Subject: 400 W servo motor for our assembly machines

We build benchtop assembly and labelling machines and need an AC servo motor for their belt and screw axes, 30,000 a year. It must give 1.27 N m continuously at 3000 rpm (400 W), 3.82 N m while accelerating, and run up to 5000 rpm. The axes also creep during alignment, so it must turn smoothly at low speed.

Our amplifier supplies three phases at up to 200 V between lines, 2.7 A continuously and 8.1 A for a few seconds. It expects a 17-bit incremental position signal over one RS-485 pair, fed with 5 V. Angle error should stay within 2 arc minutes.

The machine fixes the mounting: 60 mm square flange, 50 h7 pilot 3 mm high, four M5 screws on a 70 mm circle, put in from the motor's side. The shaft is 14 h6 and ends 30 mm from the flange face, with a 5 x 5 x 20 key and an M5 thread in its end. The belt pulls 196 N at the shaft's end; thrust is 68 N either way.

Behind the flange face there is 140 mm. Lead exits may stand out 16 mm on one side. Mass: 2 kg at most. Both leads are about 300 mm long, with a 4-way Universal Mate-N-Lok plug for power and earth and a 9-way Mini Universal Mate-N-Lok plug for the signal.

Coolant gets everywhere, so the body must be IP67; the shaft's passage and the plugs are shielded. Surroundings reach 40 °C, and the motor sits on an aluminium plate of 250 x 250 x 6 mm.

We are aiming at a works cost of €80 with leads. We assume a normal motor maker's plant: winding, machining, grinding, presswork, welding and electronics assembly in house, with foundries, forges, extruders, powder-metal firms and plastics and rubber moulders nearby.

**Design reasoning**

**Torque inside a 60 mm square**

1.27 N m at 3000 rpm is 1.27 x 314 = 399 W. The amplifier gives 2.7 A, so I need 1.27 / 2.7 = 0.47 N m/A. A 57 mm stack gives that only when cold: magnets that run 80 K warmer, at 0.11 % per kelvin, take about 9 % off, which leaves 0.91 x 1.27 = 1.16 N m. So the stack is 66 mm long and gives 0.47 x 66 / 57 = 0.544 N m/A cold and 0.91 x 0.544 = 0.495 N m/A hot. The back EMF between lines is then at most 0.544 x 314 / √3 = 99 V at 3000 rpm and 164 V at 5000 rpm, which leaves room under 200 V.

An induction motor would save the magnets, but its rotor carries current, and in a sealed body that heat can leave only through the air gap and the shaft. I choose a permanent-magnet rotor, so that nearly all the loss arises in the stator, against the frame.

The M5 screws come in from behind, so the housing needs recessed corners. A recess whose wall stands 4.7 mm from the screw's axis clears an 8.5 mm cap head. With a 56 mm stator, the shell is then 2.0 mm thick at the flat sides and 2.3 mm at the recesses. I don't want it thinner, so 56 mm it is.

I take twelve slots and eight poles, with one coil on each tooth. A distributed winding has coils that cross at the ends and take up length; these stand only 4.3 mm past the 66 mm stack. A one-piece lamination would be the simplest stamping, but I want slot mouths of 0.8 mm for smooth running, and a nozzle that carries 0.53 mm wire won't pass them. So the stator is twelve bonded segments of 0.5 mm silicon steel, wound in the open and then locked together by tongues.

Each coil has 46 turns. A phase is 4 x 46 turns of about 158 mm, or 29.1 m of 0.22 mm² copper: 2.27 ohm. With hot magnets the rated torque takes 1.27 / 0.495 = 2.57 A, at which the three phases lose 3 x 2.57² x 2.27 = 45 W in cold copper. With hot copper and iron loss I estimate 72 W, and a winding rise of 72 K on the customer's plate. That calls for a good path outwards, so the stator is shrunk into aluminium and its ends and slots are cast in filled epoxy.

Cogging repeats 24 times a turn, every 15 degrees. I split the rotor into two rows of eight neodymium magnets, 7.5 degrees apart, so that the main ripple of one row opposes the other's. Both rows use the same sintered core, with its keyway 3.75 degrees off a pole's middle; turning the second core over gives the stagger. At 5000 rpm a 4.3 g magnet pulls outwards with about 0.0043 x 0.0128 x 524² = 15 N, which puts 3 MPa on a 0.2 mm glass-fibre wrap that bears hundreds. The air gap is 0.4 mm.

**A shell with 2 mm walls**

A cast pot with the frame in one piece would save a joint. But 1 degree of draft over 84.5 mm takes 1.5 mm off a 2.0 mm wall. An extrusion needs no draft, and brings the corner recesses and the tie-bolt holes with it. So the frame is sawn from a 6063 extrusion and bored. The two brackets have pockets, ribs and hubs; turned from bar they would be mostly chips, and the €80 aim rules that out at 30,000 a year. They are die-cast in A380 and machined only at seats, joint faces and holes. Four M3 x 93 bolts clamp the three together, with 6.9 mm of thread in the front bracket.

**Getting the rotor in last**

The bearings stand 91 mm apart, and the belt pulls 35.5 mm in front of the first. The front one carries 196 x 126.5 / 91 = 272 N, the rear one 76 N. A 14 mm shaft needs a larger journal behind it, so the front bearing is a 6202, fixed between a shoulder and a snap ring and clamped by a steel plate. The C45 shaft bends to about 21 MPa nominal at that bearing and at the keyway's end, and the peak torque adds about 8 MPa of shear.

A second 6202 behind would be 35 mm across and couldn't pass the 29.2 mm stator. A 6001 is 28 mm and does. The finished rotor therefore goes in from the front, through the bracket's 31 mm opening, after the housing is closed and potted. The 6001 floats in a steel liner, because aluminium would grow away from it when hot. A wave washer preloads it with 110 N against 68 N of thrust; that fails if its room grows by 0.23 mm, so tolerances and heat must be added up, and shimmed out if need be.

**Two arc minutes, at the hot end**

A magnetic sensor chip on the shaft's end is cheaper, but such chips commonly err by a few tenths of a degree, and 0.3 degree is 18 arc minutes. I use an optical disc with 1024 lines at 12 mm radius, each divided by 128: 131,072 steps, or 17 bits. With one read head, eccentricity goes straight into the angle. The disc has 0.1 mm of float each way and is centred under a camera to 0.003 mm, which leaves 0.003 / 12 = 0.25 mrad, or 0.9 arc minute.

The lamp and lens sit in a PPS base under the disc, the receiver on a board above it. The board's back carries the processor, which divides the lines, and the RS-485 driver. I estimate up to 97 °C there, so the electronics are grades for 125 °C. The cover is moulded PBT: it needs a boss, a port and nut slots that a drawn metal cup wouldn't have.

**Two leads, no leaks**

The power cores pass a rubber-lined window behind the stack to a ring board that joins the coils in star. The earth core goes on through the rear bracket to a lug on bare metal, and its plug pin stands 2.5 mm ahead of the phases. The signal lead enters through the cover.

O-rings of 1 mm seal both bracket joints with 20 % squeeze. Flat gaskets under cover and outlets are squeezed 20 to 23 % onto hard stops, so screw torque doesn't set the squeeze. The power outlet's gasket is FKM, as it lies on the hottest part of the frame. The rear O-ring close by is NBR, good for about 100 °C, and must become FKM too. Each jacket passes a rubber bush and ends in resin with a crimped ferrule, which takes a pull on the lead.

**Order of work**

The segments are wound, joined, soldered to the board and tested before the frame is shrunk on. The front end is cast, the power lead soldered, and the rear end cast. Then come the brackets, tie bolts and earth lug, and the rotor from the front. The encoder is built on the running shaft, and its zero is stored electrically. The cover closes the motor; 160 mm of core inside let it lie beside the motor while the encoder is plugged in. The potted winding can't be repaired; the encoder can be reached by four screws.

**Against the brief**

- Torque: not shown yet; with hot magnets the 66 mm stack gives 0.495 x 2.7 = 1.34 N m against 1.27, and 0.495 x 8.1 = 4.01 N m against 3.82. The 5 % left must cover drag and saturation, still to be worked out; if it doesn't, the stack must grow. Both torques are to be tested.
- Speed: 164 V unloaded at 5000 rpm; met on voltage, to be tested. I estimate that the peak torque holds only to about 3800 rpm; I must ask whether the axes need it faster.
- Smooth creep: to be tested.
- Shaft loads: strength met; tripled for notches, 21 MPa of bending and 8 MPa of shear make 75 MPa, against about 250 for C45 in fatigue. The preload's tolerances are open.
- Position signal: 17 bits on paper; the board's regulator and small parts aren't drawn, and the signal is to be tested. Error: 0.9 arc minute from centring, but 0.01 mm of play round the rear bearing can move the disc 0.012 mm, or 3.5 arc minutes, when the side load reverses. That is over 2, so a second read head is needed opposite; the total is to be tested.
- Flange, pilot, screws, shaft, key and thread: met as given.
- Length behind the flange face: 133.6 mm with the label, met.
- Lead exits: 13.7 mm beyond the side, met.
- Mass: met by estimate; the pieces add up to an estimated 1.70 kg without leads, to be weighed.
- Leads and plugs: about 300 mm, plugs as asked; met.
- IP67 body and heat at 40 °C: to be tested.
- Cost: not costed; to be done before release. The extruded frame, die-cast brackets and the single core for both rows serve it.

Some weak spots stay open. There is no winding sensor, so the amplifier must trip at 105 °C on the encoder's own reading. That lags at 8.1 A: the customer must confirm an overload limit by current and time, or the coils need a sensor. There is no oil seal at the shaft's output end. The frame is only 1.5 mm thick at the middle of the power outlet's seat, and 0.8 mm between the tie-bolt holes and the stator's bore. The shrink fit stresses it by about 100 MPa; the peak there needs a sum against the yield point of 170. The plastic cover sheds little heat from the encoder.

design.py (build123d, millimetres) builds the pieces and their assembly, and ends with product, the parts list, where each made piece names the folder of its shop programs. Its other words: bodies: what moves as one, the first standing still; joins: how the copies of a body hold; joints: a tree, each at 0 in the pose drawn; flexible: thin and springy; cables: drawn only; order: each copy with the way it comes from, and how far; show: about six seconds of the product at work; stands: false if it is held, hung or bolted down; mounted: what a wall, door or bench holds; in_place: wound, tied or threaded where it sits; carries: the load of its use; yearly: how many are made in a year; spec: the ratings, loads, sizes and flows of such a product; drives: what moves each axis; tools: tool points with their payload; tolerances: datums, sizes and fits that matter, by piece. Part 1 of 3:

FILE: design.py
"""400 W AC servo motor with a 60 mm flange: 12 slots, 8 poles, 1.27 N m at 3000 rpm, 17-bit optical encoder.

The motor's own frame: z along the shaft, 0 at the flange face; +y toward the lead outlets; +x toward the rating label.
"""

import math

from build123d import *


# Mounting face: 60 mm servo flange, pilot 50 h7, four M5 bolts on PCD 70
FLANGE, FLANGE_R, EAR = 60, 4, 6
BOLT_CIRCLE, BOLT_HOLE = 70, 5.5
PILOT_D, PILOT_H, RECESS_D = 50, 3, 46

# Housing, from the flange face back
FRONT_SEAM, REAR_SEAM, BRACKET_BACK, FOOT_BACK, COVER_BACK = -11.5, -96, -100, -104, -133.5
SIDE, NOTCH_R, EDGE_R = 39, 6.5, 1.2  # flat sides, and recesses between them that clear an M5 cap head with its float and its washer
PRY_W, PRY_L, PRY_DEEP = 6.5, 0.8, 1.2  # pry notches at both seams
DRAFT, CORE_DRAFT, STOCK, CAST_R = 1, 3, 0.5, 0.8  # outside, inside, machining stock and inside corners of the die castings
LEAD_IN, FIT, PLAY = 0.4, 0.02, 0.1  # chamfer, play of a machined spigot, play beside a moulded or sintered face
K5, LIGHT, PRESS, SHRINK = 0.005, 0.02, 0.04, 0.08  # interference on a diameter: bearings, encoder hub, pins, stator
FRONT_BORE, STATOR_D, PROFILE_BORE = 55, 56, 54
SPIGOT, SPIGOT_BORE = 3, 50
CORD, GROOVE_W, GROOVE_DEEP, GROOVE_LAND = 1, 1.3, 0.8, 0.6  # O-rings on the spigots
TIE_AT, TIE_HOLE, TIE_SEAT, TIE_POCKET = (26.3, 15.8), 3.4, -97.6, 5.8
TIE_VOID = 3.8  # as extruded, it may lie 0.3 off and still pass the thread
TIE_LENGTH, TIE_SHANK, TIE_ROLLED, TIE_HEAD, TIE_SOCKET = 93, 2.7, 12, (5.5, 2.3), (2, 1.3)  # M3
TIE_THREAD, TIE_DRILL, CORE_PIN = 8, 9, (2.5, 7.5)  # pins core out the thick corners, and four of their holes are tapped
SEAT_Y, SEAT_W, SEAT_END, SEAT_R = 29.5, 33, -78, 3.5  # milled seat of the power outlet
WINDOW_Z, WINDOW_W, WINDOW_L, WINDOW_R = -89.6, 11.6, 6.6, 2.5  # between the stack and the rear spigot
GROMMET_WALL, WINDOW_LINED = 0.8, 2.4  # the grommet stands past the window's inner edge all round
GASKET_T, GASKET_ROOM = 1, 0.8  # solid rubber gaskets, free and as their hard stops squeeze them

# Bearings: 6202 fixed in front, 6001 floating behind
FRONT_BEARING, FRONT_RING_D = (15, 35, 11), 21.4
REAR_BEARING, REAR_RING_D, REAR_BEARING_Z = (12, 28, 8), 17.1, -92.5
FRONT_HUB_D, FRONT_HUB_Z, FRONT_WEB, SHOULDER_D = 42, -13, 4.5, 31
NIP, BEARING_SHIM = 0.15, (15, 21, 0.2)  # the outer ring stands proud, so that the plate clamps it; a chosen shim takes up the circlip's play
REAR_HUB_D, REAR_WEB_Z, RIB_W = 36, -98, 6
LINER_D, LINER_L = 31, 7.5  # steel seat of the floating bearing
LINER_PRESS, LINER_PLAY = 0.06, 0.01  # H6/t6, which stays tight in the hot bracket, and the play round the bearing
# The wave washer is 1.8 high when free and presses with 110 N, so that the rated thrust of 68 N never unloads the fixed bearing.
WAVE_D, WAVE_BORE, WAVE_T, WAVE_ROOM, WAVE_DRAWN, WAVE_POCKET = 27, 22, 0.5, 1.2, 1.5, 28.4  # drawn lower than free
SEAL, SEAL_Z, SEAL_LIP_D = (10, 17, 3), -102, 13
NOSE_D, NOSE_Z = 21.5, -106.3
WAVE_SEAT = REAR_BEARING_Z - REAR_BEARING[2] - WAVE_ROOM

# Bearing plate in the pilot
PLATE_D, PLATE_T, PLATE_BORE = 45.6, 1, 17
DISH_FOOT_D, DISH_TOP_D, DISH_H = 32.4, 28.4, 1.6
PLATE_CIRCLE, PLATE_HOLE, PLATE_THREAD, PLATE_DRILL = 41, 2.4, 5, 6  # three M2, depths

SHAFT_D, SHAFT_END, SHAFT_CHAMFER = 14, 30, 0.5
KEY_W, KEY_L, KEY_Z, KEYWAY_DEEP = 5, 20, 18, 3
END_THREAD, END_DRILL, CENTRE = 10, 13, 0.3
JOURNAL_Z, COLLAR_D, CORE_SEAT_D, STUB_D = 3.5, 19, 16, 8  # a hub stops on the journal's shoulder, clear of the bearing plate
CLIP_D, CLIP_T, CLIP_GROOVE = 14.3, 1, 1.1  # DIN 471 for 15 mm
CLIP_Z = BEARING_SHIM[2] + CLIP_T - CLIP_GROOVE
CORE_KEY_W, CORE_KEY_L, CORE_KEY_DEEP = 3, 16, 1.8  # DIN 6885 A, clocks both rotor cores
LAND_Z, STUB_Z, STUB_END, STUB_THREAD, STUB_DRILL = -101, -107, -113.5, 7, 9

# Stator: twelve interlocking segments of 0.5 mm silicon steel
SLOTS, STACK, STACK_FRONT, SHEET = 12, 66, -19, 0.5
STATOR_BORE, TOOTH_W, SHOE_X, YOKE_X, SLOT_MOUTH = 29.2, 5.2, 15.8, 24, 0.8
TONGUE_D, TONGUE_AT = 1.4, (26.4, 0.45)  # it stands on a neck, and locks in the next segment
PILOT_HOLE, PILOT_AT, PEG_H = 1.2, 26, 2  # lines up the sheets, and takes the insulators' pegs
FILM, BRIDGE = 0.2, 2  # slot liners, which lap the insulators by the height of their bridges
CHEEK, CHEEK_T, CHEEK_W, WING_H = 4.5, 0.9, (7.6, 12.4), 3.6  # insulators on both ends of a tooth; inner and outer cheek
BLOCK_X, BLOCK_W, BLOCK_H, WIRE_NOTCH = 26.6, 8.4, 2.6, 2.4  # their terminal blocks
PIN_W, PIN_D, PIN_AT, PIN_FLOOR, PIN_TIP = 0.8, 1, (25.4, 2.9), 0.8, 0.5  # square pins, across flats and corners
# 46 turns to a tooth, in layers of 13, 13, 12 and 8: 0.54 N m/A when cold, 99 V of back EMF at 3000 rpm, 2.3 ohm a phase
COIL_GAP, COIL_BUILD, WIRE = 0.5, 2.3, 0.53
COIL_IN, COIL_OUT, COIL_CORE = SHOE_X + FILM, YOKE_X - FILM, TOOTH_W / 2 + FILM
RING_D, RING_BORE, RING_T = 54, 32, 1  # connection board
PIN_HOLE, PHASE_HOLE, PHASE_AT = 1.3, 1.1, 23
PHASE_ANGLES = (91, 61, 31)  # U, V, W: each over a slot, where the core's end and its solder stand clear of the coils
RESIN_BORE, RESIN_BACK, RESIN_SLOT_X = 30.6, -92.2, 21  # the resin covers the board, its joints and the lead's cores
LAYERS, STACK_MID = round(STACK / SHEET), STACK_FRONT - STACK / 2
RING_Z = STACK_FRONT - STACK - CHEEK
STATOR_TURN = 180 / SLOTS  # a slot lies under the window, so that the cores pass between two pins

# Rotor: two rows of eight bread-loaf magnets, staggered against cogging
POLES, STAGGER, ROTOR_D, CORE_D = 8, 7.5, 28, 23
MAGNET_EDGE, FENCE_W, FENCE_H, WRAP_D = 0.9, 0.8, 0.5, 28.4
BALANCE_D, BALANCE_T = 27, 5  # they also guard the magnets' ends
ROW = STACK / 2
MAGNET_L = ROW - 3 * PLAY
ROW_TURNS = (-STAGGER / 2, STAGGER / 2)  # from the key; the rear core is the front one turned over

# Encoder cover
CUP_D, CUP_EDGE_R, CUP_ROOT_R = 52.4, 1, 0.5
GATE_AT, COVER_DIMPLE, OUTLET_DIMPLE = 14, (2.4, 0.3), (1.4, 0.15)  # the gates' dimples, across and deep; the outlet is gated at its foot
CUP_WALL, CUP_FLOOR, CUP_DRAFT, POCKET_Y = 1.8, 2, 1.2, 24.8
RELIEF_R, RELIEF_BLEND = 3.4, 2.5
COVER_CIRCLE, COVER_HOLE, COVER_THREAD, COVER_DRILL = 54, 3.2, 4.25, 5  # four M3, depths
STOP_W, LAND_W = 4.6, 1.5  # hard stops round the screws, and the land under the cup's wall that presses the gasket
BOSS_W, BOSS_Y, PAD_Y, PAD_FRONT = 24, 26.6, 29.2, -111
DECK_Z, DECK_INSET, SKIRT, SEAM_GAP = -101.5, 1.2, 1, 0.3  # the foot sits like a lid on the bracket's deck
DECK_R = 2.5  # the deck's corners lie within the tie bolts' pockets
NUT_SLOT_W, NUT_SLOT_H, NUT_TOP = 5.2, 2.5, 28.2  # sized for an M2.5 nut and 0.5 under its screw's tip
PORT_W, PORT_L, PORT_R, PORT_X = 7.2, 10, 2, 1  # passes the encoder's board plug

# Lead outlets: x toward the flange from the line of their screws, z up from their foot
OUTLET_HOLE, OUTLET_RELIEF, BUSH_COLLAR = 2.9, 3.1, 1.2
BUSH_L, BUSH_SQUEEZE, BEAD_L, BEAD_H = 4, 0.5, 1.2, 0.2  # the bead snaps behind the outlet's wall
JACKET_IN, FERRULE_AT, FERRULE_L, FERRULE_T, FERRULE_BITE = 5, 2, 2.5, 0.5, 0.2  # jacket and crimped ring in the potting, behind the wall
RAIL_L, RAIL_INSIDE = 14, 1.3  # an outlet stands on two rails beside its gasket, which begin so far inside its screws
GASKET_W = 2  # the band of an outlet's gasket
POWER_Z, POWER_SCREWS, POWER_BACK, POWER_FRONT = -89, 19.4, -6.5, 12
POWER_W, POWER_NOSE_W, POWER_BODY_W, POWER_WALL_X = 26, 18, 15.4, -3
POWER_H, POWER_WALL_H, POWER_FOOT = 12.6, 13.4, 4.3
POWER_LEAD, POWER_AXIS, POWER_COLLAR_D = 7, 6.3, 10.8
POWER_ROOM_W, POWER_ROOF, POWER_BORE = 10.4, 1.4, 9.4
SIGNAL_Z, SIGNAL_SCREWS, SIGNAL_BACK, SIGNAL_FRONT = -126, 15, -7, 12.5
SIGNAL_W, SIGNAL_NOSE_W, SIGNAL_BODY_W, SIGNAL_SHOULDER, SIGNAL_EAR = 21.2, 9.4, 15, 8.5, 3.4
SIGNAL_H, SIGNAL_FOOT, SIGNAL_LEAD, SIGNAL_AXIS, SIGNAL_COLLAR_D = 8.9, 3.85, 5.5, 4.3, 8
SIGNAL_GASKET_T, SIGNAL_GASKET_ROOM = 1.5, 1.15  # free and squeezed: thicker, as it lies between two moulded faces
SIGNAL_ROOM_W, SIGNAL_ROOF, SIGNAL_BORE = 6.4, 1.1, 7

# Optical encoder, 1024 lines read 128-fold
BASE_PILOT_D, BASE_PILOT_Z, BASE_D, BASE_WALL, BASE_TOP, BASE_BORE = 33, -104, 36, 1.8, -111.8, 15
LUG_AT, WING_T, WING_W, WING_HOLE = 21.2, 2, 5.6, 2.9  # the base's screws and the earth screw lie on one circle
POST_AT, POST_D, POST_HOLE, POST_DEEP = 17.4, 5, 1.8, 6.5
TRACK_R, LAMP_D, LAMP_Z, LAMP_BOSS_D, LAMP_WIRE_AT, LAMP_WIRE_HOLE = 12, 4.7, -107.4, 7, (-13.6, 6.2), 1.2  # TO-46 can
# The emitter, 0.15 across, lies in the lens's focus: the beam covers the whole reticle, and spreads by 1 degree.
LENS_D, LENS_RIM, LENS_T, LENS_Z, BEAM_D, LENS_TUBE_D, LENS_TUBE_Z = 6.3, 0.8, 2.6, -112, 5.8, 8.4, -114
HUB_D, HUB_FRONT, HUB_FLANGE_D, HUB_FLANGE_T, HUB_HOLE = 12, -107.5, 14, 1.5, 3.4
SHIM_BORE, SHIM_T = 4, 0.5  # DIN 988, chosen from 0.1 to 1 to set the read gap
HUB_FLOOR = STUB_END - SHIM_T
DISC_D, DISC_BORE, DISC_T, DISC_Z = 28, 10, 1, -115.5
DISC_FLOAT, BOARD_FLOAT = 0.1, 0.3  # room each way, to centre the disc's track and to align the reticle with it
READ_GAP, MASK, MASK_T, CHIP, CHIP_T = 0.5, 4, 0.5, 5, 0.9
BOARD_D, BOARD_BORE, BOARD_T, BOARD_HOLE, LAMP_PAD_HOLE = 40.6, 7, 1.6, 2.2 + 2 * BOARD_FLOAT, 0.8
LAMP_PAD_AT = (-17.4, 2.4)
PROCESSOR, PROCESSOR_AT, DRIVER, DRIVER_AT = (7, 7, 0.9), (4, -11), (3, 3, 0.9), (10, 3)  # on the board's back, under the cores' spiral
BOARD_Z = DISC_Z - DISC_T - READ_GAP - MASK_T - CHIP_T
SOCKET, SOCKET_Y, BOARD_PLUG, GH_PITCH = (9.5, 4.1, 4.3), -9.5, (7.5, 5.7, 3), 1.25  # JST GH, 5 ways

# Protective earth: its core passes the rear bracket, and its lug is screwed to the bare, turned deck
LUG_T, LOCK_T = 0.8, 0.4
EARTH_WAY, EARTH_HOLE, EARTH_COLLAR_D = Vector(21.7, 0).rotate(Axis.Z, 108), TIE_POCKET, 6.6  # the hole passes the lug
POWER_CORE, SIGNAL_CORE = 1.5, 0.8  # 0.5 and 0.08 mm2, insulated with ETFE for 150 C, which is etched so that resin bonds to it

# Plugs: Universal Mate-N-Lok, 4 ways at 6.35; Mini Universal Mate-N-Lok, 9 ways at 4.14
POWER_PITCH, POWER_PLUG, POWER_SILO_D, POWER_SILO_L, POWER_CAVITY, POWER_CRIMP = 6.35, (15.5, 27, 7.5), 5.3, 12, 4.2, 2
POWER_BARREL, POWER_PIN_D, POWER_PIN_L, EARTH_AHEAD = 10, 2.1, 11, 2.5  # the longer earth pin makes first and breaks last
SIGNAL_PITCH, SIGNAL_PLUG, SIGNAL_SILO, SIGNAL_SILO_L, SIGNAL_CAVITY, SIGNAL_CRIMP = 4.14, 13.8, 3.5, 9.5, 2.7, 21
SHELL_L, SHELL_W, SHELL_H, SHELL_TAIL_H, SHELL_STEP, SHELL_GRIP, SIGNAL_BODY_END = 20.5, 18.5, 16.6, 10.4, (8.5, 13.5), 17, 33
SIGNAL_WAYS = [(-1, 1), (0, 1), (1, 1), (-1, 0), (0, 0)]  # 5 V, 0 V, shield, data +, data -
SLEEVE_L, SLEEVE_TAIL, SLEEVE_WALL, SLEEVE_NECK = 10, 9, 0.6, 5

# Blank labels
LABEL_T, RATING_LABEL, RATING_Z, WARNING_LABEL = 0.1, (40, 23), -66.5, (22, 19.5)

TIES = [Vector(*TIE_AT).rotate(Axis.Z, 90 * k) for k in range(4)]
PLATE_SCREWS = list(PolarLocations(PLATE_CIRCLE / 2, 3, 90))
COVER_SCREWS = list(PolarLocations(COVER_CIRCLE / 2, 4, 45))
BASE_SCREWS = list(PolarLocations(LUG_AT, 2, 90))
POSTS = list(PolarLocations(POST_AT, 3))
TEETH = [STATOR_TURN + 360 / SLOTS * k for k in range(SLOTS)]
KEYWAYS = [(SHAFT_D / 2 - KEYWAY_DEEP, KEY_Z, KEY_L, KEY_W - FIT), (CORE_SEAT_D / 2 - CORE_KEY_DEEP, STACK_MID, CORE_KEY_L, CORE_KEY_W - FIT)]  # floor, middle, length, width P9
PINS = [(PIN_AT[0], side * PIN_AT[1]) for side in (-1, 1)]
ON_FLOOR = (Align.CENTER, Align.CENTER, Align.MIN)
HANGING = (Align.CENTER, Align.CENTER, Align.MAX)


def level(z):
    return Plane.XY.offset(z)


def lean(depth, angle):
    return abs(depth) * math.tan(math.radians(angle))


def half_section(*points):
    """A profile of (radius, z) points, to revolve about z."""
    with BuildSketch(Plane.XZ) as profile:
        with BuildLine():
            Polyline(*points, close=True)
        make_face()
    return profile.sketch


def tapped_hole(d, pitch, thread, drill, point=118):
    """A blind tapped hole from z = 0 down, its thread drawn at the major diameter."""
    core = (d - pitch) / 2
    with BuildPart() as hole:
        revolve(half_section((0, 0), (d / 2, 0), (d / 2, -thread), (core, -thread), (core, -drill), (0, -drill - lean(core, 90 - point / 2))))
    return hole.part


def body_outline(inset=0.0, radius=None):
    """The section of the housing: a square whose corners are recessed for the mounting bolts."""
    with BuildSketch() as outline:
        Rectangle(FLANGE - 2 * inset, FLANGE - 2 * inset)
        with GridLocations(SIDE + FLANGE / 2, SIDE + FLANGE / 2, 2, 2):
            RectangleRounded(FLANGE / 2 + 2 * inset, FLANGE / 2 + 2 * inset, NOTCH_R + inset, mode=Mode.SUBTRACT)
        fillet([v for v in outline.vertices() if max(abs(v.X), abs(v.Y)) > FLANGE / 2 - inset - 0.01], radius or EDGE_R - inset / 3)
    return outline.sketch


def drafted(sketch, start, end, angle):
    """A sketch drawn from z = start to z = end, its sides leaning in by angle."""
    prisms = []
    for face in sketch.faces():
        with BuildPart() as prism:
            extrude(level(start) * face, end - start, dir=(0, 0, 1))
            draft([f for f in prism.faces() if abs(f.normal_at().Z) < 0.5], Plane((0, 0, start), z_dir=(0, 0, end - start)), angle)
        prisms.append(prism.part.solid())
    return Part(prisms)


def hollow(sketch, mouth, floor, radius, angle=DRAFT):
    """The drafted room in a cover, with a round corner at its floor."""
    with BuildPart() as room:
        add(drafted(sketch, mouth, floor, angle))
        fillet(room.edges().filter_by_position(Axis.Z, floor - 0.01, floor + 0.01), radius)
    return room.part


def pry_notches(seam, way):
    """A notch in the middle of each side, sunk from the seam's face along way."""
    with BuildSketch() as notches:
        with PolarLocations(FLANGE / 2, 4):
            RectangleRounded(2 * PRY_DEEP, PRY_W, 0.5)
    return drafted(notches.sketch, seam - way * 2 * STOCK, seam + way * PRY_L, CORE_DRAFT)


def spigot(bore, seam, way):
    """(radius, z) along a spigot with its O-ring groove, from its root at the seam to its tip."""
    r = (bore - FIT) / 2
    near, far = GROOVE_LAND, GROOVE_LAND + GROOVE_W
    steps = [(r, 0), (r, near), (bore / 2 - GROOVE_DEEP, near), (bore / 2 - GROOVE_DEEP, far), (r, far), (r, SPIGOT - LEAD_IN), (r - LEAD_IN, SPIGOT)]
    return [(radius, seam + way * z) for radius, z in steps]


def is_seam(edge, builder):
    return sum(edge in face.edges() for face in builder.faces()) < 2


def ribbed_pocket(hub_d, mouth, floor, ribs, first, rib_top):
    """The ring-shaped pocket between a bracket's hub and its spigot, less its ribs."""
    way, slope = math.copysign(1, floor - mouth), lean(floor - mouth, CORE_DRAFT)
    with BuildSketch() as webs:
        with PolarLocations((hub_d + SPIGOT_BORE) / 4, ribs, first):
            Rectangle((SPIGOT_BORE - hub_d) / 2 + 3, RIB_W + 1)
    with BuildPart() as pocket:
        revolve(half_section((hub_d / 2, mouth), (SPIGOT_BORE / 2, mouth), (SPIGOT_BORE / 2 - slope, floor), (hub_d / 2 + slope, floor)))
        add(drafted(webs.sketch, floor + way, rib_top, CORE_DRAFT), mode=Mode.SUBTRACT)
        fillet([e for e in pocket.edges() if abs(e.position_at(0.5).Z - mouth) > 0.01 and not is_seam(e, pocket)], CAST_R)
    return pocket.part


def roots(builder, *corners):
    """The circular edges at these (radius, z)."""
    circles = builder.edges().filter_by(GeomType.CIRCLE)
    return [e for e in circles if any(abs(e.radius - r) + abs(e.arc_center.Z - z) < 0.05 for r, z in corners)]


def front_casting():
    """The front bracket as it leaves the die, with stock on every face that is turned."""
    tip, seat = FRONT_SEAM - SPIGOT - STOCK, STOCK - FRONT_BEARING[2]
    pilot, top, bore = PILOT_D / 2 + STOCK, PILOT_H + STOCK, FRONT_BEARING[1] / 2 - STOCK
    with BuildSketch() as square:
        RectangleRounded(FLANGE, FLANGE, FLANGE_R)
    with BuildPart() as casting:
        add(drafted(square.sketch, STOCK, -EAR, DRAFT))
        add(drafted(body_outline(), STOCK, FRONT_SEAM - STOCK, DRAFT))
        revolve(half_section((0, 0), (pilot + 0.2, STOCK), (pilot, top), (0, top)))
        revolve(half_section((0, -EAR), (FRONT_BORE / 2 + STOCK + 0.3, -EAR), (FRONT_BORE / 2 + STOCK, tip), (0, tip)))
        revolve(half_section((0, top), (RECESS_D / 2 - STOCK + 0.2, top), (RECESS_D / 2 - STOCK, STOCK), (bore + 0.2, STOCK), (bore - 0.3, seat),
                             (SHOULDER_D / 2 - STOCK - 0.2, seat), (SHOULDER_D / 2 - STOCK, FRONT_HUB_Z), (SPIGOT_BORE / 2, FRONT_HUB_Z),
                             (SPIGOT_BORE / 2 + lean(tip - FRONT_HUB_Z, CORE_DRAFT), tip), (0, tip)), mode=Mode.SUBTRACT)
        fillet(roots(casting, (pilot + 0.2, STOCK), (RECESS_D / 2 - STOCK, STOCK), (bore - 0.3, seat)), CAST_R)
        add(ribbed_pocket(FRONT_HUB_D, FRONT_HUB_Z, -FRONT_WEB, 3, 90, FRONT_SEAM + 2), mode=Mode.SUBTRACT)
        add(pry_notches(FRONT_SEAM, 1), mode=Mode.SUBTRACT)
        with Locations(level(FRONT_SEAM - STOCK)):
            with Locations(*TIES, *[(p.Y, p.X) for p in TIES]):
                Cone(CORE_PIN[0] / 2, CORE_PIN[0] / 2 - lean(CORE_PIN[1], CORE_DRAFT), CORE_PIN[1], align=ON_FLOOR, mode=Mode.SUBTRACT)
    return casting.part


def pilot_profile():
    """(radius, z) from the flange face over the pilot's rim."""
    r = PILOT_D / 2
    return [(r, 0), (r, PILOT_H - LEAD_IN), (r - LEAD_IN, PILOT_H)]


def front_seat_profile():
    """(radius, z) from the pilot's rim through the plate's recess and the seat of the 6202, 35 H7."""
    recess, seat, deep = RECESS_D / 2, (FRONT_BEARING[1] + FIT) / 2, FRONT_BEARING[2]
    return [(recess + LEAD_IN, PILOT_H), (recess, PILOT_H - LEAD_IN), (recess, -NIP), (seat + LEAD_IN, -NIP), (seat, -NIP - LEAD_IN), (seat, -deep),
            (SHOULDER_D / 2, -deep), (SHOULDER_D / 2, FRONT_HUB_Z - 1)]


def make_front_bracket():
    tip = FRONT_SEAM - SPIGOT
    with BuildPart() as bracket:
        add(front_casting())
        revolve(half_section((0, EAR), (FLANGE, EAR), (FLANGE, 0), *pilot_profile(), *front_seat_profile(), (0, FRONT_HUB_Z - 1)), mode=Mode.SUBTRACT)
        revolve(half_section((FLANGE, FRONT_SEAM), *spigot(FRONT_BORE, FRONT_SEAM, -1), (0, tip), (0, tip - 1), (FLANGE, tip - 1)), mode=Mode.SUBTRACT)
        with PolarLocations(BOLT_CIRCLE / 2, 4, 45):
            Hole(BOLT_HOLE / 2)
        with Locations(*PLATE_SCREWS):
            add(tapped_hole(2, 0.4, PLATE_THREAD, PLATE_DRILL), mode=Mode.SUBTRACT)
        with Locations(*[Location((p.X, p.Y, FRONT_SEAM), (180, 0, 0)) for p in TIES]):
            add(tapped_hole(3, 0.5, TIE_THREAD, TIE_DRILL), mode=Mode.SUBTRACT)
    return bracket.part


def frame_bore_profile():
    """(radius, z) from the rear end: the stator's seat, 56 H7, its stop, and the front spigot's seat."""
    rear, front = STATOR_D / 2, FRONT_BORE / 2
    return [(rear + LEAD_IN, REAR_SEAM), (rear, REAR_SEAM + LEAD_IN), (rear, STACK_FRONT), (front, STACK_FRONT), (front, FRONT_SEAM - LEAD_IN), (front + LEAD_IN, FRONT_SEAM)]


def make_frame():
    with BuildPart() as frame:
        with BuildSketch(level(REAR_SEAM)):
            add(body_outline())
            with Locations(*TIES):
                Circle(TIE_VOID / 2, mode=Mode.SUBTRACT)
        extrude(amount=FRONT_SEAM - REAR_SEAM)
        revolve(half_section((0, REAR_SEAM), *frame_bore_profile(), (0, FRONT_SEAM)), mode=Mode.SUBTRACT)
        side = Plane.ZX.offset(SEAT_Y)
        with BuildSketch(side):
            with Locations((REAR_SEAM, 0)):
                RectangleRounded(2 * (SEAT_END - REAR_SEAM), SEAT_W, SEAT_R)
        extrude(amount=1, mode=Mode.SUBTRACT)
        with BuildSketch(side):
            with Locations((WINDOW_Z, 0)):
                RectangleRounded(WINDOW_L, WINDOW_W, WINDOW_R)
            with Locations((POWER_Z, 0)):
                with GridLocations(0, POWER_SCREWS, 1, 2):
                    Circle(2.5 / 2)
        extrude(amount=-EAR, mode=Mode.SUBTRACT)
    return frame.part


def rear_casting():
    """The rear bracket as it leaves the die, with stock on every face that is turned."""
    tip, bore, pocket, seal = REAR_SEAM + SPIGOT + STOCK, LINER_D / 2 - STOCK, WAVE_POCKET / 2 - STOCK, SEAL[1] / 2 - STOCK
    stop, seal_floor, pilot = REAR_BEARING_Z - LINER_L + STOCK, SEAL_Z - SEAL[2] + STOCK, BASE_PILOT_D / 2 + STOCK
    with BuildPart() as casting:
        add(drafted(body_outline(), BRACKET_BACK, REAR_SEAM + STOCK, DRAFT))
        add(drafted(body_outline(DECK_INSET, DECK_R), BRACKET_BACK, DECK_Z - STOCK, DRAFT))
        revolve(half_section((0, REAR_SEAM), (STATOR_D / 2 + STOCK + 0.2, REAR_SEAM), (STATOR_D / 2 + STOCK, tip), (0, tip)))
        revolve(half_section((0, DECK_Z - STOCK), (pilot + 0.2, DECK_Z - STOCK), (pilot, BASE_PILOT_Z), (NOSE_D / 2 + 0.2, BASE_PILOT_Z), (NOSE_D / 2, NOSE_Z), (0, NOSE_Z)))
        revolve(half_section((0, tip), (bore + 0.2, tip), (bore - 0.2, stop), (pocket + 0.1, stop), (pocket, WAVE_SEAT + STOCK), (seal + 0.1, WAVE_SEAT + STOCK),
                             (seal - 0.1, seal_floor), (SEAL_LIP_D / 2, seal_floor), (SEAL_LIP_D / 2 + 0.1, NOSE_Z), (0, NOSE_Z)), mode=Mode.SUBTRACT)
        fillet(roots(casting, (pilot + 0.2, DECK_Z - STOCK), (NOSE_D / 2 + 0.2, BASE_PILOT_Z), (bore - 0.2, stop), (pocket, WAVE_SEAT + STOCK), (seal - 0.1, seal_floor)), CAST_R)
        add(ribbed_pocket(REAR_HUB_D, tip, REAR_WEB_Z, 4, 0, REAR_SEAM), mode=Mode.SUBTRACT)
        add(pry_notches(REAR_SEAM, -1), mode=Mode.SUBTRACT)
    return casting.part


def rear_seat_profile():
    """(radius, z) from the hub's mouth through the seats of the liner, 31 H6, the wave washer and the lip seal."""
    seat, stop, pocket, seal = LINER_D / 2, REAR_BEARING_Z - LINER_L, WAVE_POCKET / 2, SEAL[1] / 2
    return [(seat + LEAD_IN, REAR_BEARING_Z), (seat, REAR_BEARING_Z - LEAD_IN), (seat, stop), (pocket, stop), (pocket, WAVE_SEAT),
            (seal + LEAD_IN, WAVE_SEAT), (seal, WAVE_SEAT - LEAD_IN), (seal, SEAL_Z - SEAL[2])]


def deck_profile():
    """(radius, z) from the deck over the pilot of the encoder base."""
    r = BASE_PILOT_D / 2
    return [(r, DECK_Z), (r, BASE_PILOT_Z + LEAD_IN), (r - LEAD_IN, BASE_PILOT_Z)]


def make_rear_bracket():
    tip, ring = REAR_SEAM + SPIGOT, (REAR_HUB_D + SPIGOT_BORE) / 4
    with BuildPart() as bracket:
        add(rear_casting())
        revolve(half_section((FLANGE, REAR_SEAM), *spigot(STATOR_D, REAR_SEAM, 1), (ring, tip), (ring, tip + 1), (FLANGE, tip + 1)), mode=Mode.SUBTRACT)
        revolve(half_section((0, REAR_BEARING_Z), *rear_seat_profile(), (0, SEAL_Z - SEAL[2])), mode=Mode.SUBTRACT)
        revolve(half_section((FLANGE, DECK_Z), *deck_profile(), (FLANGE, BASE_PILOT_Z)), mode=Mode.SUBTRACT)
        with Locations(Location((0, 0, DECK_Z), (180, 0, 0))):
            with Locations(*[(p.X, -p.Y) for p in TIES]):
                CounterBoreHole(TIE_HOLE / 2, TIE_POCKET / 2, TIE_SEAT - DECK_Z)
            with Locations(*COVER_SCREWS):
                add(tapped_hole(3, 0.5, COVER_THREAD, COVER_DRILL, 180), mode=Mode.SUBTRACT)  # flat, to stay 1 from the O-ring groove
        with Locations(*BASE_SCREWS):
            Hole(2.5 / 2, -COVER_BACK)
        with Locations((-LUG_AT, 0)):
            Hole(3 / 2, -COVER_BACK)
        with Locations(EARTH_WAY):
            Hole(EARTH_HOLE / 2, -COVER_BACK)
    return bracket.part


def sleeve(outside, bore, length):
    """A ring from z = 0 to length, with a lead-in on each edge."""
    with BuildPart() as ring:
        Cylinder(outside / 2, length, align=ON_FLOOR)
        chamfer(ring.edges().filter_by(GeomType.CIRCLE), LEAD_IN)
        revolve(half_section((0, 0), *bore_profile(bore, length), (0, length)), mode=Mode.SUBTRACT)
    return ring.part


def make_bearing_liner():
    """The 6001 slides in it. The bore is sized last, after the liner is pressed into its bracket."""
    return sleeve(LINER_D + LINER_PRESS, REAR_BEARING[1] + LINER_PLAY, LINER_L)


def tie_head_profile():
    """(radius, z) over the head of a tie bolt, from its shank to its top."""
    r, high = TIE_HEAD[0] / 2, TIE_HEAD[1]
    return [(TIE_SHANK / 2, 0), (r, 0), (r, high - 0.7), (r - 0.25, high - 0.2), (r - 0.8, high), (0, high)]


def make_tie_bolt():
    tip, run_out = -TIE_LENGTH, TIE_ROLLED - TIE_LENGTH
    with BuildPart() as bolt:
        revolve(half_section((0, tip), (3 / 2, tip), (3 / 2, run_out), (TIE_SHANK / 2, run_out), *tie_head_profile()))
        with BuildSketch(level(TIE_HEAD[1])):
            RegularPolygon(TIE_SOCKET[0] / 2, 6, major_radius=False)
        extrude(amount=-TIE_SOCKET[1], mode=Mode.SUBTRACT)
    return bolt.part


def dish_profile(z):
    """(radius, z) of the bearing plate's face at z, from the rim to the middle."""
    shift = z * math.tan(math.atan2(DISH_H, (DISH_FOOT_D - DISH_TOP_D) / 2) / 2)
    return [(PLATE_D / 2, z), (DISH_FOOT_D / 2 + shift, z), (DISH_TOP_D / 2 + shift, z + DISH_H), (PLATE_BORE / 2, z + DISH_H)]


def make_bearing_plate():
    with BuildPart() as plate:
        revolve(half_section(*dish_profile(0), *dish_profile(PLATE_T)[::-1]))
        with Locations(*PLATE_SCREWS):
            Hole(PLATE_HOLE / 2)
    return plate.part


def shaft_profile():
    """(radius, z) from the output end to the encoder stub. Both journals are k5."""
    out, front, collar, seat = SHAFT_D / 2, (FRONT_BEARING[0] + K5) / 2, COLLAR_D / 2, (CORE_SEAT_D - FIT) / 2
    rear, land, stub, c = (REAR_BEARING[0] + K5) / 2, SEAL[0] / 2, (STUB_D + LIGHT) / 2, LEAD_IN
    shoulder, stop = -FRONT_BEARING[2], STACK_FRONT + BALANCE_T
    return [(out - SHAFT_CHAMFER, SHAFT_END), (out, SHAFT_END - SHAFT_CHAMFER), (out, JOURNAL_Z + (front - out)), (front, JOURNAL_Z), (front, shoulder),
            (collar - c, shoulder), (collar, shoulder - c), (collar, stop + c), (collar - c, stop), (seat, stop), (seat, REAR_BEARING_Z + c),
            (seat - c, REAR_BEARING_Z), (rear, REAR_BEARING_Z), (rear, LAND_Z + c), (rear - c, LAND_Z), (land, LAND_Z), (land, STUB_Z + c),
            (land - c, STUB_Z), (stub, STUB_Z), (stub, STUB_END + c), (stub - c, STUB_END)]


def make_shaft():
    with BuildPart() as shaft:
        revolve(half_section((0, SHAFT_END), *shaft_profile(), (0, STUB_END)))
        revolve(half_section((CLIP_D / 2, CLIP_Z), (COLLAR_D / 2, CLIP_Z), (COLLAR_D / 2, CLIP_Z + CLIP_GROOVE), (CLIP_D / 2, CLIP_Z + CLIP_GROOVE)), mode=Mode.SUBTRACT)
        for floor, z, length, width in KEYWAYS:
            with BuildSketch(Plane.ZX.offset(floor)):
                with Locations((z, 0)):
                    SlotOverall(length, width)
            extrude(amount=KEY_W, mode=Mode.SUBTRACT)
        with Locations((0, 0, SHAFT_END)):
            add(tapped_hole(5, 0.8, END_THREAD, END_DRILL), mode=Mode.SUBTRACT)
            CounterSinkHole(1, 5 / 2 + CENTRE, 3, 90)
        with Locations(Location((0, 0, STUB_END), (180, 0, 0))):
            add(tapped_hole(3, 0.5, STUB_THREAD, STUB_DRILL), mode=Mode.SUBTRACT)
            CounterSinkHole(1, 3 / 2 + CENTRE, 3, 90)
    return shaft.part


def parallel_key(width, length):
    with BuildPart() as key:
        with BuildSketch():
            SlotOverall(length, width)
        extrude(amount=width)
        chamfer(key.edges().filter_by(Plane.XY), 0.25)
    return key.part


def make_key():
    return parallel_key(KEY_W, KEY_L)


def make_core_key():
    return parallel_key(CORE_KEY_W, CORE_KEY_L)


def core_outline():
    with BuildSketch() as outline:
        Circle(CORE_D / 2)
        with PolarLocations(CORE_D / 2, POLES, 180 / POLES + ROW_TURNS[1]):
            Rectangle(2 * FENCE_H, FENCE_W)
    return outline.sketch


def core_keyway():
    """It lies under the middle of a pole, where the core carries least flux."""
    with BuildSketch() as keyway:
        RectangleRounded(CORE_KEY_W + PLAY / 2, CORE_SEAT_D / 2 - CORE_KEY_DEEP + CORE_KEY_W + 2 * PLAY, 0.2, align=(Align.CENTER, Align.MIN))
    return keyway.sketch


def bore_profile(d, length):
    """(radius, z) of a bore with a lead-in at each end, from z = 0 to length."""
    return [(d / 2 + LEAD_IN, 0), (d / 2, LEAD_IN), (d / 2, length - LEAD_IN), (d / 2 + LEAD_IN, length)]


def make_rotor_core():
    with BuildPart() as core:
        extrude(core_outline(), ROW)
        revolve(half_section((0, 0), *bore_profile(CORE_SEAT_D, ROW), (0, ROW)), mode=Mode.SUBTRACT)
        extrude(core_keyway(), ROW, mode=Mode.SUBTRACT)
    return core.part


def magnet_outline():
    """Inner arc on the core, outer arc off centre, and parallel to a fence at each edge."""
    edge = [Vector(math.sqrt((CORE_D / 2) ** 2 - (FENCE_W / 2 + PLAY) ** 2) + rise, -FENCE_W / 2 - PLAY).rotate(Axis.Z, 180 / POLES) for rise in (0, MAGNET_EDGE)]
    other = [Vector(p.X, -p.Y) for p in edge]
    with BuildSketch() as outline:
        with BuildLine():
            ThreePointArc(other[0], (CORE_D / 2, 0), edge[0])
            Line(*edge)
            ThreePointArc(edge[1], (ROTOR_D / 2, 0), other[1])
            Line(other[1], other[0])
        make_face()
    return outline.sketch


def make_magnet():
    with BuildPart() as magnet:
        extrude(magnet_outline(), MAGNET_L, dir=(0, 0, 1))
    return magnet.part


def make_magnet_wrap():
    """Glass tape over both rows; its resin fills the valleys between the magnets."""
    with BuildPart() as wrap:
        for row in range(2):
            with BuildSketch(level(row * ROW)):
                Circle(WRAP_D / 2)
                Circle(CORE_D / 2 + MAGNET_EDGE + 0.2, mode=Mode.SUBTRACT)
                with PolarLocations(0, POLES, ROW_TURNS[row]):
                    add(magnet_outline(), mode=Mode.SUBTRACT)
            extrude(amount=ROW)
    return wrap.part


def make_balance_ring():
    return sleeve(BALANCE_D, CORE_SEAT_D, BALANCE_T)


def lamination_outline():
    """One T-shaped segment along +x, with a tongue on one flank and a groove in the other."""
    half = 180 / SLOTS
    rim = (STATOR_D + SHRINK) / 2
    shoe = Vector(STATOR_BORE / 2, 0).rotate(Axis.Z, half - math.degrees(SLOT_MOUTH / STATOR_BORE))
    with BuildSketch() as outline:
        Polygon((shoe.X, -shoe.Y), (SHOE_X, -shoe.Y), (SHOE_X, -TOOTH_W / 2), (YOKE_X, -TOOTH_W / 2), (YOKE_X, -lean(YOKE_X, half)), (FLANGE, -lean(FLANGE, half)),
                (FLANGE, lean(FLANGE, half)), (YOKE_X, lean(YOKE_X, half)), (YOKE_X, TOOTH_W / 2), (SHOE_X, TOOTH_W / 2), (SHOE_X, shoe.Y), (shoe.X, shoe.Y), align=None)
        Circle(rim, mode=Mode.INTERSECT)
        Circle(STATOR_BORE / 2, mode=Mode.SUBTRACT)
        with Locations(Vector(*TONGUE_AT).rotate(Axis.Z, half)):
            Circle(TONGUE_D / 2)
        with Locations(Vector(*TONGUE_AT).rotate(Axis.Z, -half)):
            Circle(TONGUE_D / 2 + FIT, mode=Mode.SUBTRACT)
        with Locations((PILOT_AT, 0)):
            Circle(PILOT_HOLE / 2, mode=Mode.SUBTRACT)
    return outline.sketch


def make_lamination():
    with BuildPart() as lamination:
        extrude(lamination_outline(), SHEET)
    return lamination.part


def coil_side(grow=0.0):
    """(x, y) along a coil's open side, from the shoe to the yoke: it follows the slot's middle until it has its full build."""
    slope, full = lean(1, 180 / SLOTS), COIL_CORE + COIL_BUILD
    return [(COIL_IN - grow, (COIL_IN - grow) * slope - COIL_GAP / 2 + grow), ((full + COIL_GAP / 2) / slope, full + grow), (COIL_OUT + grow, full + grow)]


def coil_section(grow=0.0):
    with BuildSketch() as section:
        Polygon((COIL_IN - grow, COIL_CORE - grow), (COIL_OUT + grow, COIL_CORE - grow), *coil_side(grow)[::-1], align=None)
    return section.sketch


def make_slot_liner():
    """Lines shoe, flank and yoke. After winding, its two flaps are folded over the coil, where they lap by 3; drawn closed"""
    with BuildPart() as liner:
        extrude(coil_section(FILM), STACK / 2 + BRIDGE, both=True)
        extrude(coil_section(), STACK / 2 + BRIDGE, both=True, mode=Mode.SUBTRACT)
    return liner.part


def pad(x0, x1, width, height):
    """A drafted block that stands on z = 0, symmetric about x."""
    with BuildSketch() as outline:
        with Locations(((x0 + x1) / 2, 0)):
            Rectangle(x1 - x0, width)
    return drafted(outline.sketch, 0, height, DRAFT / 2)


def make_insulator():
    """Caps one end of a tooth without a seam: a bridge between two cheeks, and a block for the terminal pins."""
    with BuildPart() as cap:
        add(pad(SHOE_X - CHEEK_T / 2, YOKE_X + CHEEK_T / 2, TOOTH_W, BRIDGE))
        fillet(cap.faces().sort_by(Axis.Z)[-1].edges().filter_by(Axis.X), 0.6)
        add(pad(SHOE_X - CHEEK_T, SHOE_X, CHEEK_W[0], CHEEK))
        add(pad(YOKE_X, YOKE_X + CHEEK_T, CHEEK_W[1], WING_H))
        add(pad(YOKE_X, YOKE_X + CHEEK_T, 2 * PIN_AT[1], CHEEK))
        add(pad(YOKE_X, BLOCK_X, BLOCK_W, BLOCK_H))
        with Locations(level(BLOCK_H)):
            with Locations(*PINS):
                Box(2 * (BLOCK_X - YOKE_X), WIRE_NOTCH, CHEEK, align=ON_FLOOR, mode=Mode.SUBTRACT)
                Cylinder((PIN_D - PRESS) / 2, BLOCK_H - PIN_FLOOR, align=HANGING, mode=Mode.SUBTRACT)
        with Locations((PILOT_AT, 0)):
            Cone((PILOT_HOLE - 3 * PLAY) / 2, (PILOT_HOLE - PLAY) / 2, PEG_H, align=HANGING)
    return cap.part


def make_terminal_pin():
    """In its insulator's frame. Only its corners cut into the round hole; its points lead it into the block, and the board onto it."""
    with BuildPart() as pin:
        with BuildSketch(level(PIN_FLOOR)):
            RectangleRounded(PIN_W, PIN_W, 0.16)
        extrude(amount=CHEEK + RING_T + PIN_TIP - PIN_FLOOR)
        chamfer(pin.edges().filter_by(Plane.XY), 0.15)
    return pin.part


def make_coil():
    """With both its ends, which are wrapped on their pins; the turns are drawn as one body"""
    wrap = -STACK / 2 - BLOCK_H - PLAY - WIRE
    with BuildPart() as coil:
        for x, reach in coil_side():
            build = reach - COIL_CORE
            with BuildSketch(Plane.YZ.offset(x)):
                RectangleRounded(2 * reach, STACK + 2 * (BRIDGE + build), build)
        loft(ruled=True)
        Box(FLANGE, 2 * COIL_CORE, STACK + 2 * BRIDGE, mode=Mode.SUBTRACT)
        with BuildSketch(Plane.YZ.offset(COIL_OUT - WIRE)):
            with Locations(*[(y, wrap) for _, y in PINS]):
                Circle(WIRE / 2)
        extrude(amount=PIN_AT[0] - COIL_OUT + WIRE)
        with Locations(*[(x, y, wrap) for x, y in PINS]):
            Cylinder(PIN_D / 2 + WIRE, 2 * WIRE)
            Cylinder((PIN_D + FIT) / 2, 2 * WIRE, mode=Mode.SUBTRACT)
    return coil.part


def on_tooth(way):
    """Where an insulator sits, on the front (1) or the back (-1) of the stack, from the stack's middle."""
    return Rot(0 if way > 0 else 180, 0, 0) * Pos(0, 0, STACK / 2)


def end_turn_resin(way, outside, height):
    """The resin that is cast round the coils' ends, on the front (1) or the back (-1) of the stack."""
    with BuildPart() as resin:
        with BuildSketch(level(way * STACK / 2)):
            Circle(outside / 2)
            Circle(RESIN_BORE / 2, mode=Mode.SUBTRACT)
        extrude(amount=way * height)
        with PolarLocations(0, SLOTS, STATOR_TURN):
            add(on_tooth(way) * make_insulator(), mode=Mode.SUBTRACT)
            add(make_coil(), mode=Mode.SUBTRACT)
            for flip in (0, 180):
                add(Rot(flip, 0, 0) * make_slot_liner(), mode=Mode.SUBTRACT)
    return resin.part.solids().sort_by(SortBy.VOLUME)[-1]


def make_front_resin():
    """Cast under vacuum: it fills the front end and the slots. What soaks the turns and the slots' narrow parts isn't drawn"""
    half, reach = 180 / SLOTS, coil_side(FILM)[-1][1]
    side = [Vector(x, y).rotate(Axis.Z, -half) for x, y in ((RESIN_SLOT_X, reach), (YOKE_X, reach), (YOKE_X, lean(YOKE_X, half)))]
    with BuildPart() as resin:
        add(end_turn_resin(1, FRONT_BORE, CHEEK - PLAY))
        with BuildSketch():
            with PolarLocations(0, SLOTS, STATOR_TURN + half):
                Polygon(*side, *[(p.X, -p.Y) for p in side[1::-1]], align=None)
        extrude(amount=STACK / 2, both=True)
    return resin.part


def make_rear_resin():
    """Cast after the lead is soldered on: it buries end turns, pins, board and cores, and closes the window from inside."""
    with BuildPart() as resin:
        add(end_turn_resin(-1, STATOR_D, STACK_FRONT - STACK - RESIN_BACK))
        with BuildSketch(level(RING_Z - STACK_MID)):
            Circle(RING_D / 2)
            Circle(RING_BORE / 2, mode=Mode.SUBTRACT)
        extrude(amount=-RING_T, mode=Mode.SUBTRACT)
        with BuildSketch(Plane(on_tooth(-1))):
            with PolarLocations(0, SLOTS, STATOR_TURN):
                with Locations(*PINS):
                    Circle((PIN_D + FIT) / 2)
        extrude(amount=CHEEK + RING_T + PIN_TIP, mode=Mode.SUBTRACT)
        with BuildSketch(Plane.ZX.offset(SEAT_Y)):
            with Locations((WINDOW_Z - STACK_MID, 0)):
                add(opening(WINDOW_L, WINDOW_W, WINDOW_R, -PLAY))
        extrude(amount=-WINDOW_LINED, mode=Mode.SUBTRACT)
    return resin.part.solids().sort_by(SortBy.VOLUME)[-1]


def make_connection_board():
    """Joins the coils in star, four in series to a phase. It lies from z = 0 to its thickness, toward the stator."""
    with BuildPart() as board:
        with BuildSketch():
            Circle(RING_D / 2)
            Circle(RING_BORE / 2, mode=Mode.SUBTRACT)
            with PolarLocations(0, SLOTS, STATOR_TURN):
                with Locations(*PINS):
                    Circle(PIN_HOLE / 2, mode=Mode.SUBTRACT)
            with Locations(*[Vector(PHASE_AT, 0).rotate(Axis.Z, angle) for angle in PHASE_ANGLES]):
                Circle(PHASE_HOLE / 2, mode=Mode.SUBTRACT)
        extrude(amount=RING_T)
    return board.part


def cup_outline(inset, boss_y):
    """The section of the cover's cup: round, with four screw reliefs and the boss for the outlet."""
    with BuildSketch() as outline:
        Circle(CUP_D / 2 - inset)
        Rectangle(BOSS_W - 2 * inset, boss_y, align=(Align.CENTER, Align.MIN))
        with Locations(*COVER_SCREWS):
            Circle(RELIEF_R + inset, mode=Mode.SUBTRACT)
        corners = [v for v in outline.vertices() if min(abs(v.X), abs(v.Y)) > BOSS_W / 2 - inset + 0.1]
        fillet(corners, RELIEF_BLEND - inset / 2)
    return outline.sketch


def outlet_pad_clearance():
    """What a side core takes off the boss: all above its top, and all in front of its round nose."""
    with BuildPart() as room:
        with Locations((0, BOSS_Y, FOOT_BACK)):
            Box(BOSS_W + 2, FLANGE / 2, FOOT_BACK - COVER_BACK, align=(Align.CENTER, Align.MIN, Align.MAX))
        with BuildSketch(Plane.ZX.offset(BOSS_Y)):
            with Locations((PAD_FRONT - FLANGE / 2, 0)):
                SlotOverall(FLANGE, BOSS_W + 0.6)
        extrude(amount=PAD_Y - BOSS_Y, mode=Mode.SUBTRACT)
    return room.part


def cover_room():
    return hollow(cup_outline(CUP_WALL, POCKET_Y), DECK_Z - GASKET_ROOM, COVER_BACK + CUP_FLOOR, 0.6, CUP_DRAFT)


def outlet_port():
    """The wire port and the two screw holes in the boss."""
    with BuildPart() as port:
        with BuildSketch(Plane.ZX.offset(PAD_Y)):
            with Locations((SIGNAL_Z + PORT_X, 0)):
                RectangleRounded(PORT_L, PORT_W, PORT_R)
        extrude(amount=POCKET_Y - PAD_Y - 1, taper=DRAFT)
        with BuildSketch(Plane.ZX.offset(PAD_Y)):
            with Locations((SIGNAL_Z, 0)):
                with GridLocations(0, SIGNAL_SCREWS, 1, 2):
                    Circle(OUTLET_HOLE / 2)
        extrude(amount=NUT_TOP - PAD_Y - 0.5)
    return port.part


def nut_slots():
    with BuildSketch() as slots:
        with Locations((0, NUT_TOP - NUT_SLOT_H / 2)):
            with GridLocations(SIGNAL_SCREWS, 0, 2, 1):
                Rectangle(NUT_SLOT_W + 0.1, NUT_SLOT_H + 0.15)
    return drafted(slots.sketch, COVER_BACK, SIGNAL_Z + 3, DRAFT / 2)


def dimple(across, deep):
    """Sinks a gate's scar below a face at z = 0."""
    with BuildPart() as dent:
        revolve(half_section((0, -deep), (across / 2 + deep, -deep), (across / 2 - deep, deep), (0, deep)))
    return dent.part

def make_encoder_cover():
    rim, ceiling = BRACKET_BACK - SEAM_GAP, DECK_Z - GASKET_T - PLAY
    with BuildPart() as cover:
        add(drafted(cup_outline(0, PAD_Y + 1), FOOT_BACK, COVER_BACK, DRAFT))
        add(outlet_pad_clearance(), mode=Mode.SUBTRACT)
        fillet(cover.faces().sort_by(Axis.Z)[0].edges(), CUP_EDGE_R)
        add(drafted(body_outline(), rim, FOOT_BACK, DRAFT))
        back = cover.faces().filter_by_position(Axis.Z, FOOT_BACK - 0.01, FOOT_BACK + 0.01)[0]
        fillet([*back.outer_wire().edges(), *back.inner_wires().edges()], CUP_ROOT_R)
        add(drafted(body_outline(SKIRT), rim, ceiling, DRAFT), mode=Mode.SUBTRACT)
        with BuildSketch(level(ceiling)):
            add(cup_outline(CUP_WALL - LAND_W, POCKET_Y + LAND_W))
        extrude(amount=DECK_Z - GASKET_ROOM - ceiling)
        with BuildSketch(level(ceiling)):
            with PolarLocations(COVER_CIRCLE / 2, 4, 45):
                Circle(STOP_W / 2)
                Rectangle(3, STOP_W, align=(Align.MIN, Align.CENTER))
        extrude(amount=DECK_Z - ceiling)
        add(cover_room(), mode=Mode.SUBTRACT)
        add(outlet_port(), mode=Mode.SUBTRACT)
        add(nut_slots(), mode=Mode.SUBTRACT)
        with Locations(level(DECK_Z)):
            with Locations(*COVER_SCREWS):
                Hole(COVER_HOLE / 2, EAR / 2)
        with Locations((GATE_AT, 0, COVER_BACK)):
            add(dimple(*COVER_DIMPLE), mode=Mode.SUBTRACT)
    return cover.part


def cover_gasket_outline():
    with BuildSketch() as outline:
        add(body_outline(DECK_INSET + 0.1))
        add(cup_outline(CUP_WALL, POCKET_Y), mode=Mode.SUBTRACT)
        with PolarLocations((COVER_CIRCLE + STOP_W) / 2, 4, 45):
            SlotCenterToCenter(STOP_W, STOP_W + 2 * PLAY, mode=Mode.SUBTRACT)
    return outline.sketch


def make_cover_gasket():
    with BuildPart() as gasket:
        extrude(cover_gasket_outline(), GASKET_T)
    return gasket.part


def mirrored_outline(points, radius):
    """An outline that is symmetric about x, from its half at +y, with round corners."""
    with BuildSketch() as outline:
        Polygon(*[(x, -y) for x, y in points], *points[::-1], align=None)
        fillet(outline.vertices(), radius)
    return outline.sketch


def power_foot_outline():
    return mirrored_outline([(POWER_BACK, POWER_W / 2), (-POWER_WALL_X, POWER_W / 2), (POWER_FRONT, POWER_NOSE_W / 2)], 1)


def signal_foot_outline():
    return mirrored_outline([(SIGNAL_BACK, SIGNAL_BODY_W / 2), (-SIGNAL_EAR, SIGNAL_W / 2), (SIGNAL_EAR, SIGNAL_W / 2), (SIGNAL_SHOULDER, SIGNAL_BODY_W / 2), (SIGNAL_FRONT, SIGNAL_NOSE_W / 2)], 1)


def bush_bore(front, axis, d, length=BUSH_L + 1):
    with BuildPart() as bore:
        with BuildSketch(Plane.YZ.offset(front)):
            with Locations((0, axis)):
                Circle(d / 2)
        extrude(amount=-length)
    return bore.part


def screw_reliefs(spacing, foot, top, rail_h):
    with BuildPart() as reliefs:
        with Locations((0, 0, foot)):
            with GridLocations(0, spacing, 1, 2):
                Cone(OUTLET_RELIEF - 0.2, OUTLET_RELIEF, top - foot, align=ON_FLOOR)
                Cylinder(OUTLET_HOLE / 2, foot + rail_h, align=HANGING)
    return reliefs.part


def rails(foot, spacing, rail_h):
    """The hard stops under an outlet's screws."""
    with BuildPart() as stops:
        with BuildSketch():
            add(foot)
            Rectangle(RAIL_L, FLANGE, mode=Mode.INTERSECT)
            Rectangle(RAIL_L, spacing - 2 * RAIL_INSIDE, mode=Mode.SUBTRACT)
        extrude(amount=-rail_h)
    return stops.part


def between_rails(foot, spacing):
    with BuildSketch() as outline:
        add(foot)
        Rectangle(FLANGE, spacing - 2 * RAIL_INSIDE - 4 * PLAY, mode=Mode.INTERSECT)
    return outline.sketch


def power_room():
    half = POWER_ROOM_W / 2
    return hollow(mirrored_outline([(POWER_BACK + POWER_ROOF, half), (POWER_FRONT - BUSH_L, half)], 1), 0, POWER_H - POWER_ROOF, 0.5)


def make_power_outlet():
    with BuildPart() as outlet:
        add(drafted(mirrored_outline([(POWER_BACK, POWER_BODY_W / 2), (POWER_FRONT, POWER_BODY_W / 2)], 1.9), 0, POWER_H, DRAFT))
        fillet(outlet.faces().sort_by(Axis.Z)[-1].edges(), 1.5)
        add(drafted(mirrored_outline([(POWER_BACK, POWER_W / 2), (POWER_WALL_X, POWER_W / 2)], 1), 0, POWER_WALL_H, DRAFT))
        fillet(outlet.faces().sort_by(Axis.Z)[-1].edges(), 0.6)
        add(drafted(power_foot_outline(), 0, POWER_FOOT, DRAFT))
        add(rails(power_foot_outline(), POWER_SCREWS, GASKET_ROOM))
        add(screw_reliefs(POWER_SCREWS, POWER_FOOT, POWER_WALL_H, GASKET_ROOM), mode=Mode.SUBTRACT)
        add(power_room(), mode=Mode.SUBTRACT)
        add(bush_bore(POWER_FRONT, POWER_AXIS, POWER_BORE), mode=Mode.SUBTRACT)
    return outlet.part


def signal_room():
    back, front, narrow, wide = SIGNAL_BACK + SIGNAL_ROOF + 0.4, SIGNAL_FRONT - BUSH_L, SIGNAL_ROOM_W / 2, SIGNAL_BORE / 2 + 1
    return hollow(mirrored_outline([(back, narrow), (2.5, narrow), (4.5, wide), (front, wide)], 0.6), 0, SIGNAL_H - SIGNAL_ROOF + 0.1, 0.4)


def make_signal_outlet():
    with BuildPart() as outlet:
        add(drafted(mirrored_outline([(SIGNAL_BACK, SIGNAL_BODY_W / 2), (SIGNAL_SHOULDER, SIGNAL_BODY_W / 2), (SIGNAL_FRONT, SIGNAL_NOSE_W / 2)], 1), 0, SIGNAL_H, DRAFT))
        fillet(outlet.faces().sort_by(Axis.Z)[-1].edges(), 0.5)
        add(drafted(signal_foot_outline(), 0, SIGNAL_FOOT, DRAFT))
        add(rails(signal_foot_outline(), SIGNAL_SCREWS, SIGNAL_GASKET_ROOM))
        add(screw_reliefs(SIGNAL_SCREWS, SIGNAL_FOOT, SIGNAL_H, SIGNAL_GASKET_ROOM), mode=Mode.SUBTRACT)
        add(signal_room(), mode=Mode.SUBTRACT)
        add(bush_bore(SIGNAL_FRONT, SIGNAL_AXIS, SIGNAL_BORE), mode=Mode.SUBTRACT)
        with Locations(Plane.YZ.offset(SIGNAL_BACK + lean(SIGNAL_FOOT, DRAFT))):
            with Locations((0, SIGNAL_AXIS)):
                add(dimple(*OUTLET_DIMPLE), mode=Mode.SUBTRACT)
    return outlet.part


def ferrule(lead):
    """Crimped on the jacket, into which it bites. It lies behind the outlet's front face at z = 0."""
    with BuildPart() as ring:
        with BuildSketch(level(-BUSH_L - FERRULE_AT)):
            Circle(lead / 2 + FERRULE_T)
            Circle(lead / 2 - FERRULE_BITE, mode=Mode.SUBTRACT)
        extrude(amount=-FERRULE_L)
    return ring.part


def make_power_ferrule():
    return ferrule(POWER_LEAD)


def make_signal_ferrule():
    return ferrule(SIGNAL_LEAD)


def potting(room, front, axis, lead, grip):
    """Cast into an outlet round the bush's bead, the ferrule and the jacket's end: it takes a pull on the lead, and seals the jacket"""
    with BuildPart() as resin:
        add(room)
        with Locations(Pos(front, 0, axis) * Rot(0, 90, 0)):
            add(grip, mode=Mode.SUBTRACT)
            add(ferrule(lead), mode=Mode.SUBTRACT)
            Cylinder(lead / 2, BUSH_L + JACKET_IN, align=HANGING, mode=Mode.SUBTRACT)
    return resin.part.solids().sort_by(SortBy.VOLUME)[-1]


def make_power_potting():
    return potting(power_room(), POWER_FRONT, POWER_AXIS, POWER_LEAD, make_power_bush())


def make_signal_potting():
    return potting(signal_room(), SIGNAL_FRONT, SIGNAL_AXIS, SIGNAL_LEAD, make_signal_bush())


def opening(length, width, radius, inset):
    with BuildSketch() as outline:
        RectangleRounded(length - 2 * inset, width - 2 * inset, radius - inset)
    return outline.sketch


def grommet(hole, deep):
    """Lines the hole under an outlet, so that the cores can't chafe."""
    with BuildPart() as liner:
        extrude(opening(*hole, -PLAY), -deep)
        extrude(opening(*hole, GROMMET_WALL), -deep, mode=Mode.SUBTRACT)
    return liner.part


def make_power_grommet():
    return grommet((WINDOW_L, WINDOW_W, WINDOW_R), WINDOW_LINED)


def make_signal_grommet():
    return grommet((PORT_L, PORT_W, PORT_R), PAD_Y - POCKET_Y)


def outlet_gasket(outline, thickness):
    """A narrow band along an outlet's rim, so that its two screws draw it down to the rails with little load on the plastic."""
    with BuildPart() as gasket:
        with BuildSketch():
            add(outline)
            offset(amount=-GASKET_W, mode=Mode.SUBTRACT)
        extrude(amount=thickness)
    return gasket.part


def make_power_gasket():
    with BuildSketch() as outline:
        add(between_rails(power_foot_outline(), POWER_SCREWS))
        with Locations((SEAT_END - POWER_Z - 0.5, 0)):
            Rectangle(POWER_W, POWER_W, align=(Align.MIN, Align.CENTER), mode=Mode.SUBTRACT)  # it ends within the milled seat
    return outlet_gasket(outline.sketch, GASKET_T)


def make_signal_gasket():
    return outlet_gasket(between_rails(signal_foot_outline(), SIGNAL_SCREWS), SIGNAL_GASKET_T)


def bush(lead, bore, collar, wall=BUSH_L):
    """Seals a lead in a wall, between its collar, which stands on z = 0, and its bead."""
    r, end = (bore + BUSH_SQUEEZE) / 2, -wall - BEAD_L
    with BuildPart() as seal:
        revolve(half_section((lead / 2, BUSH_COLLAR), (collar / 2 - 0.3, BUSH_COLLAR), (collar / 2, BUSH_COLLAR - 0.3), (collar / 2, 0), (r, 0), (r, -wall),
                             (r + BEAD_H, -wall), (r + BEAD_H, -wall - BEAD_L / 3), (bore / 2 - PLAY, end), (lead / 2, end)))
    return seal.part


def make_earth_bush():
    """Closes the lug's hole round the earth core. It is slit along one side to go over it"""
    return bush(POWER_CORE, EARTH_HOLE, EARTH_COLLAR_D, REAR_WEB_Z - DECK_Z)


def make_power_bush():
    return bush(POWER_LEAD, POWER_BORE, POWER_COLLAR_D)


def make_signal_bush():
    return bush(SIGNAL_LEAD, SIGNAL_BORE, SIGNAL_COLLAR_D)
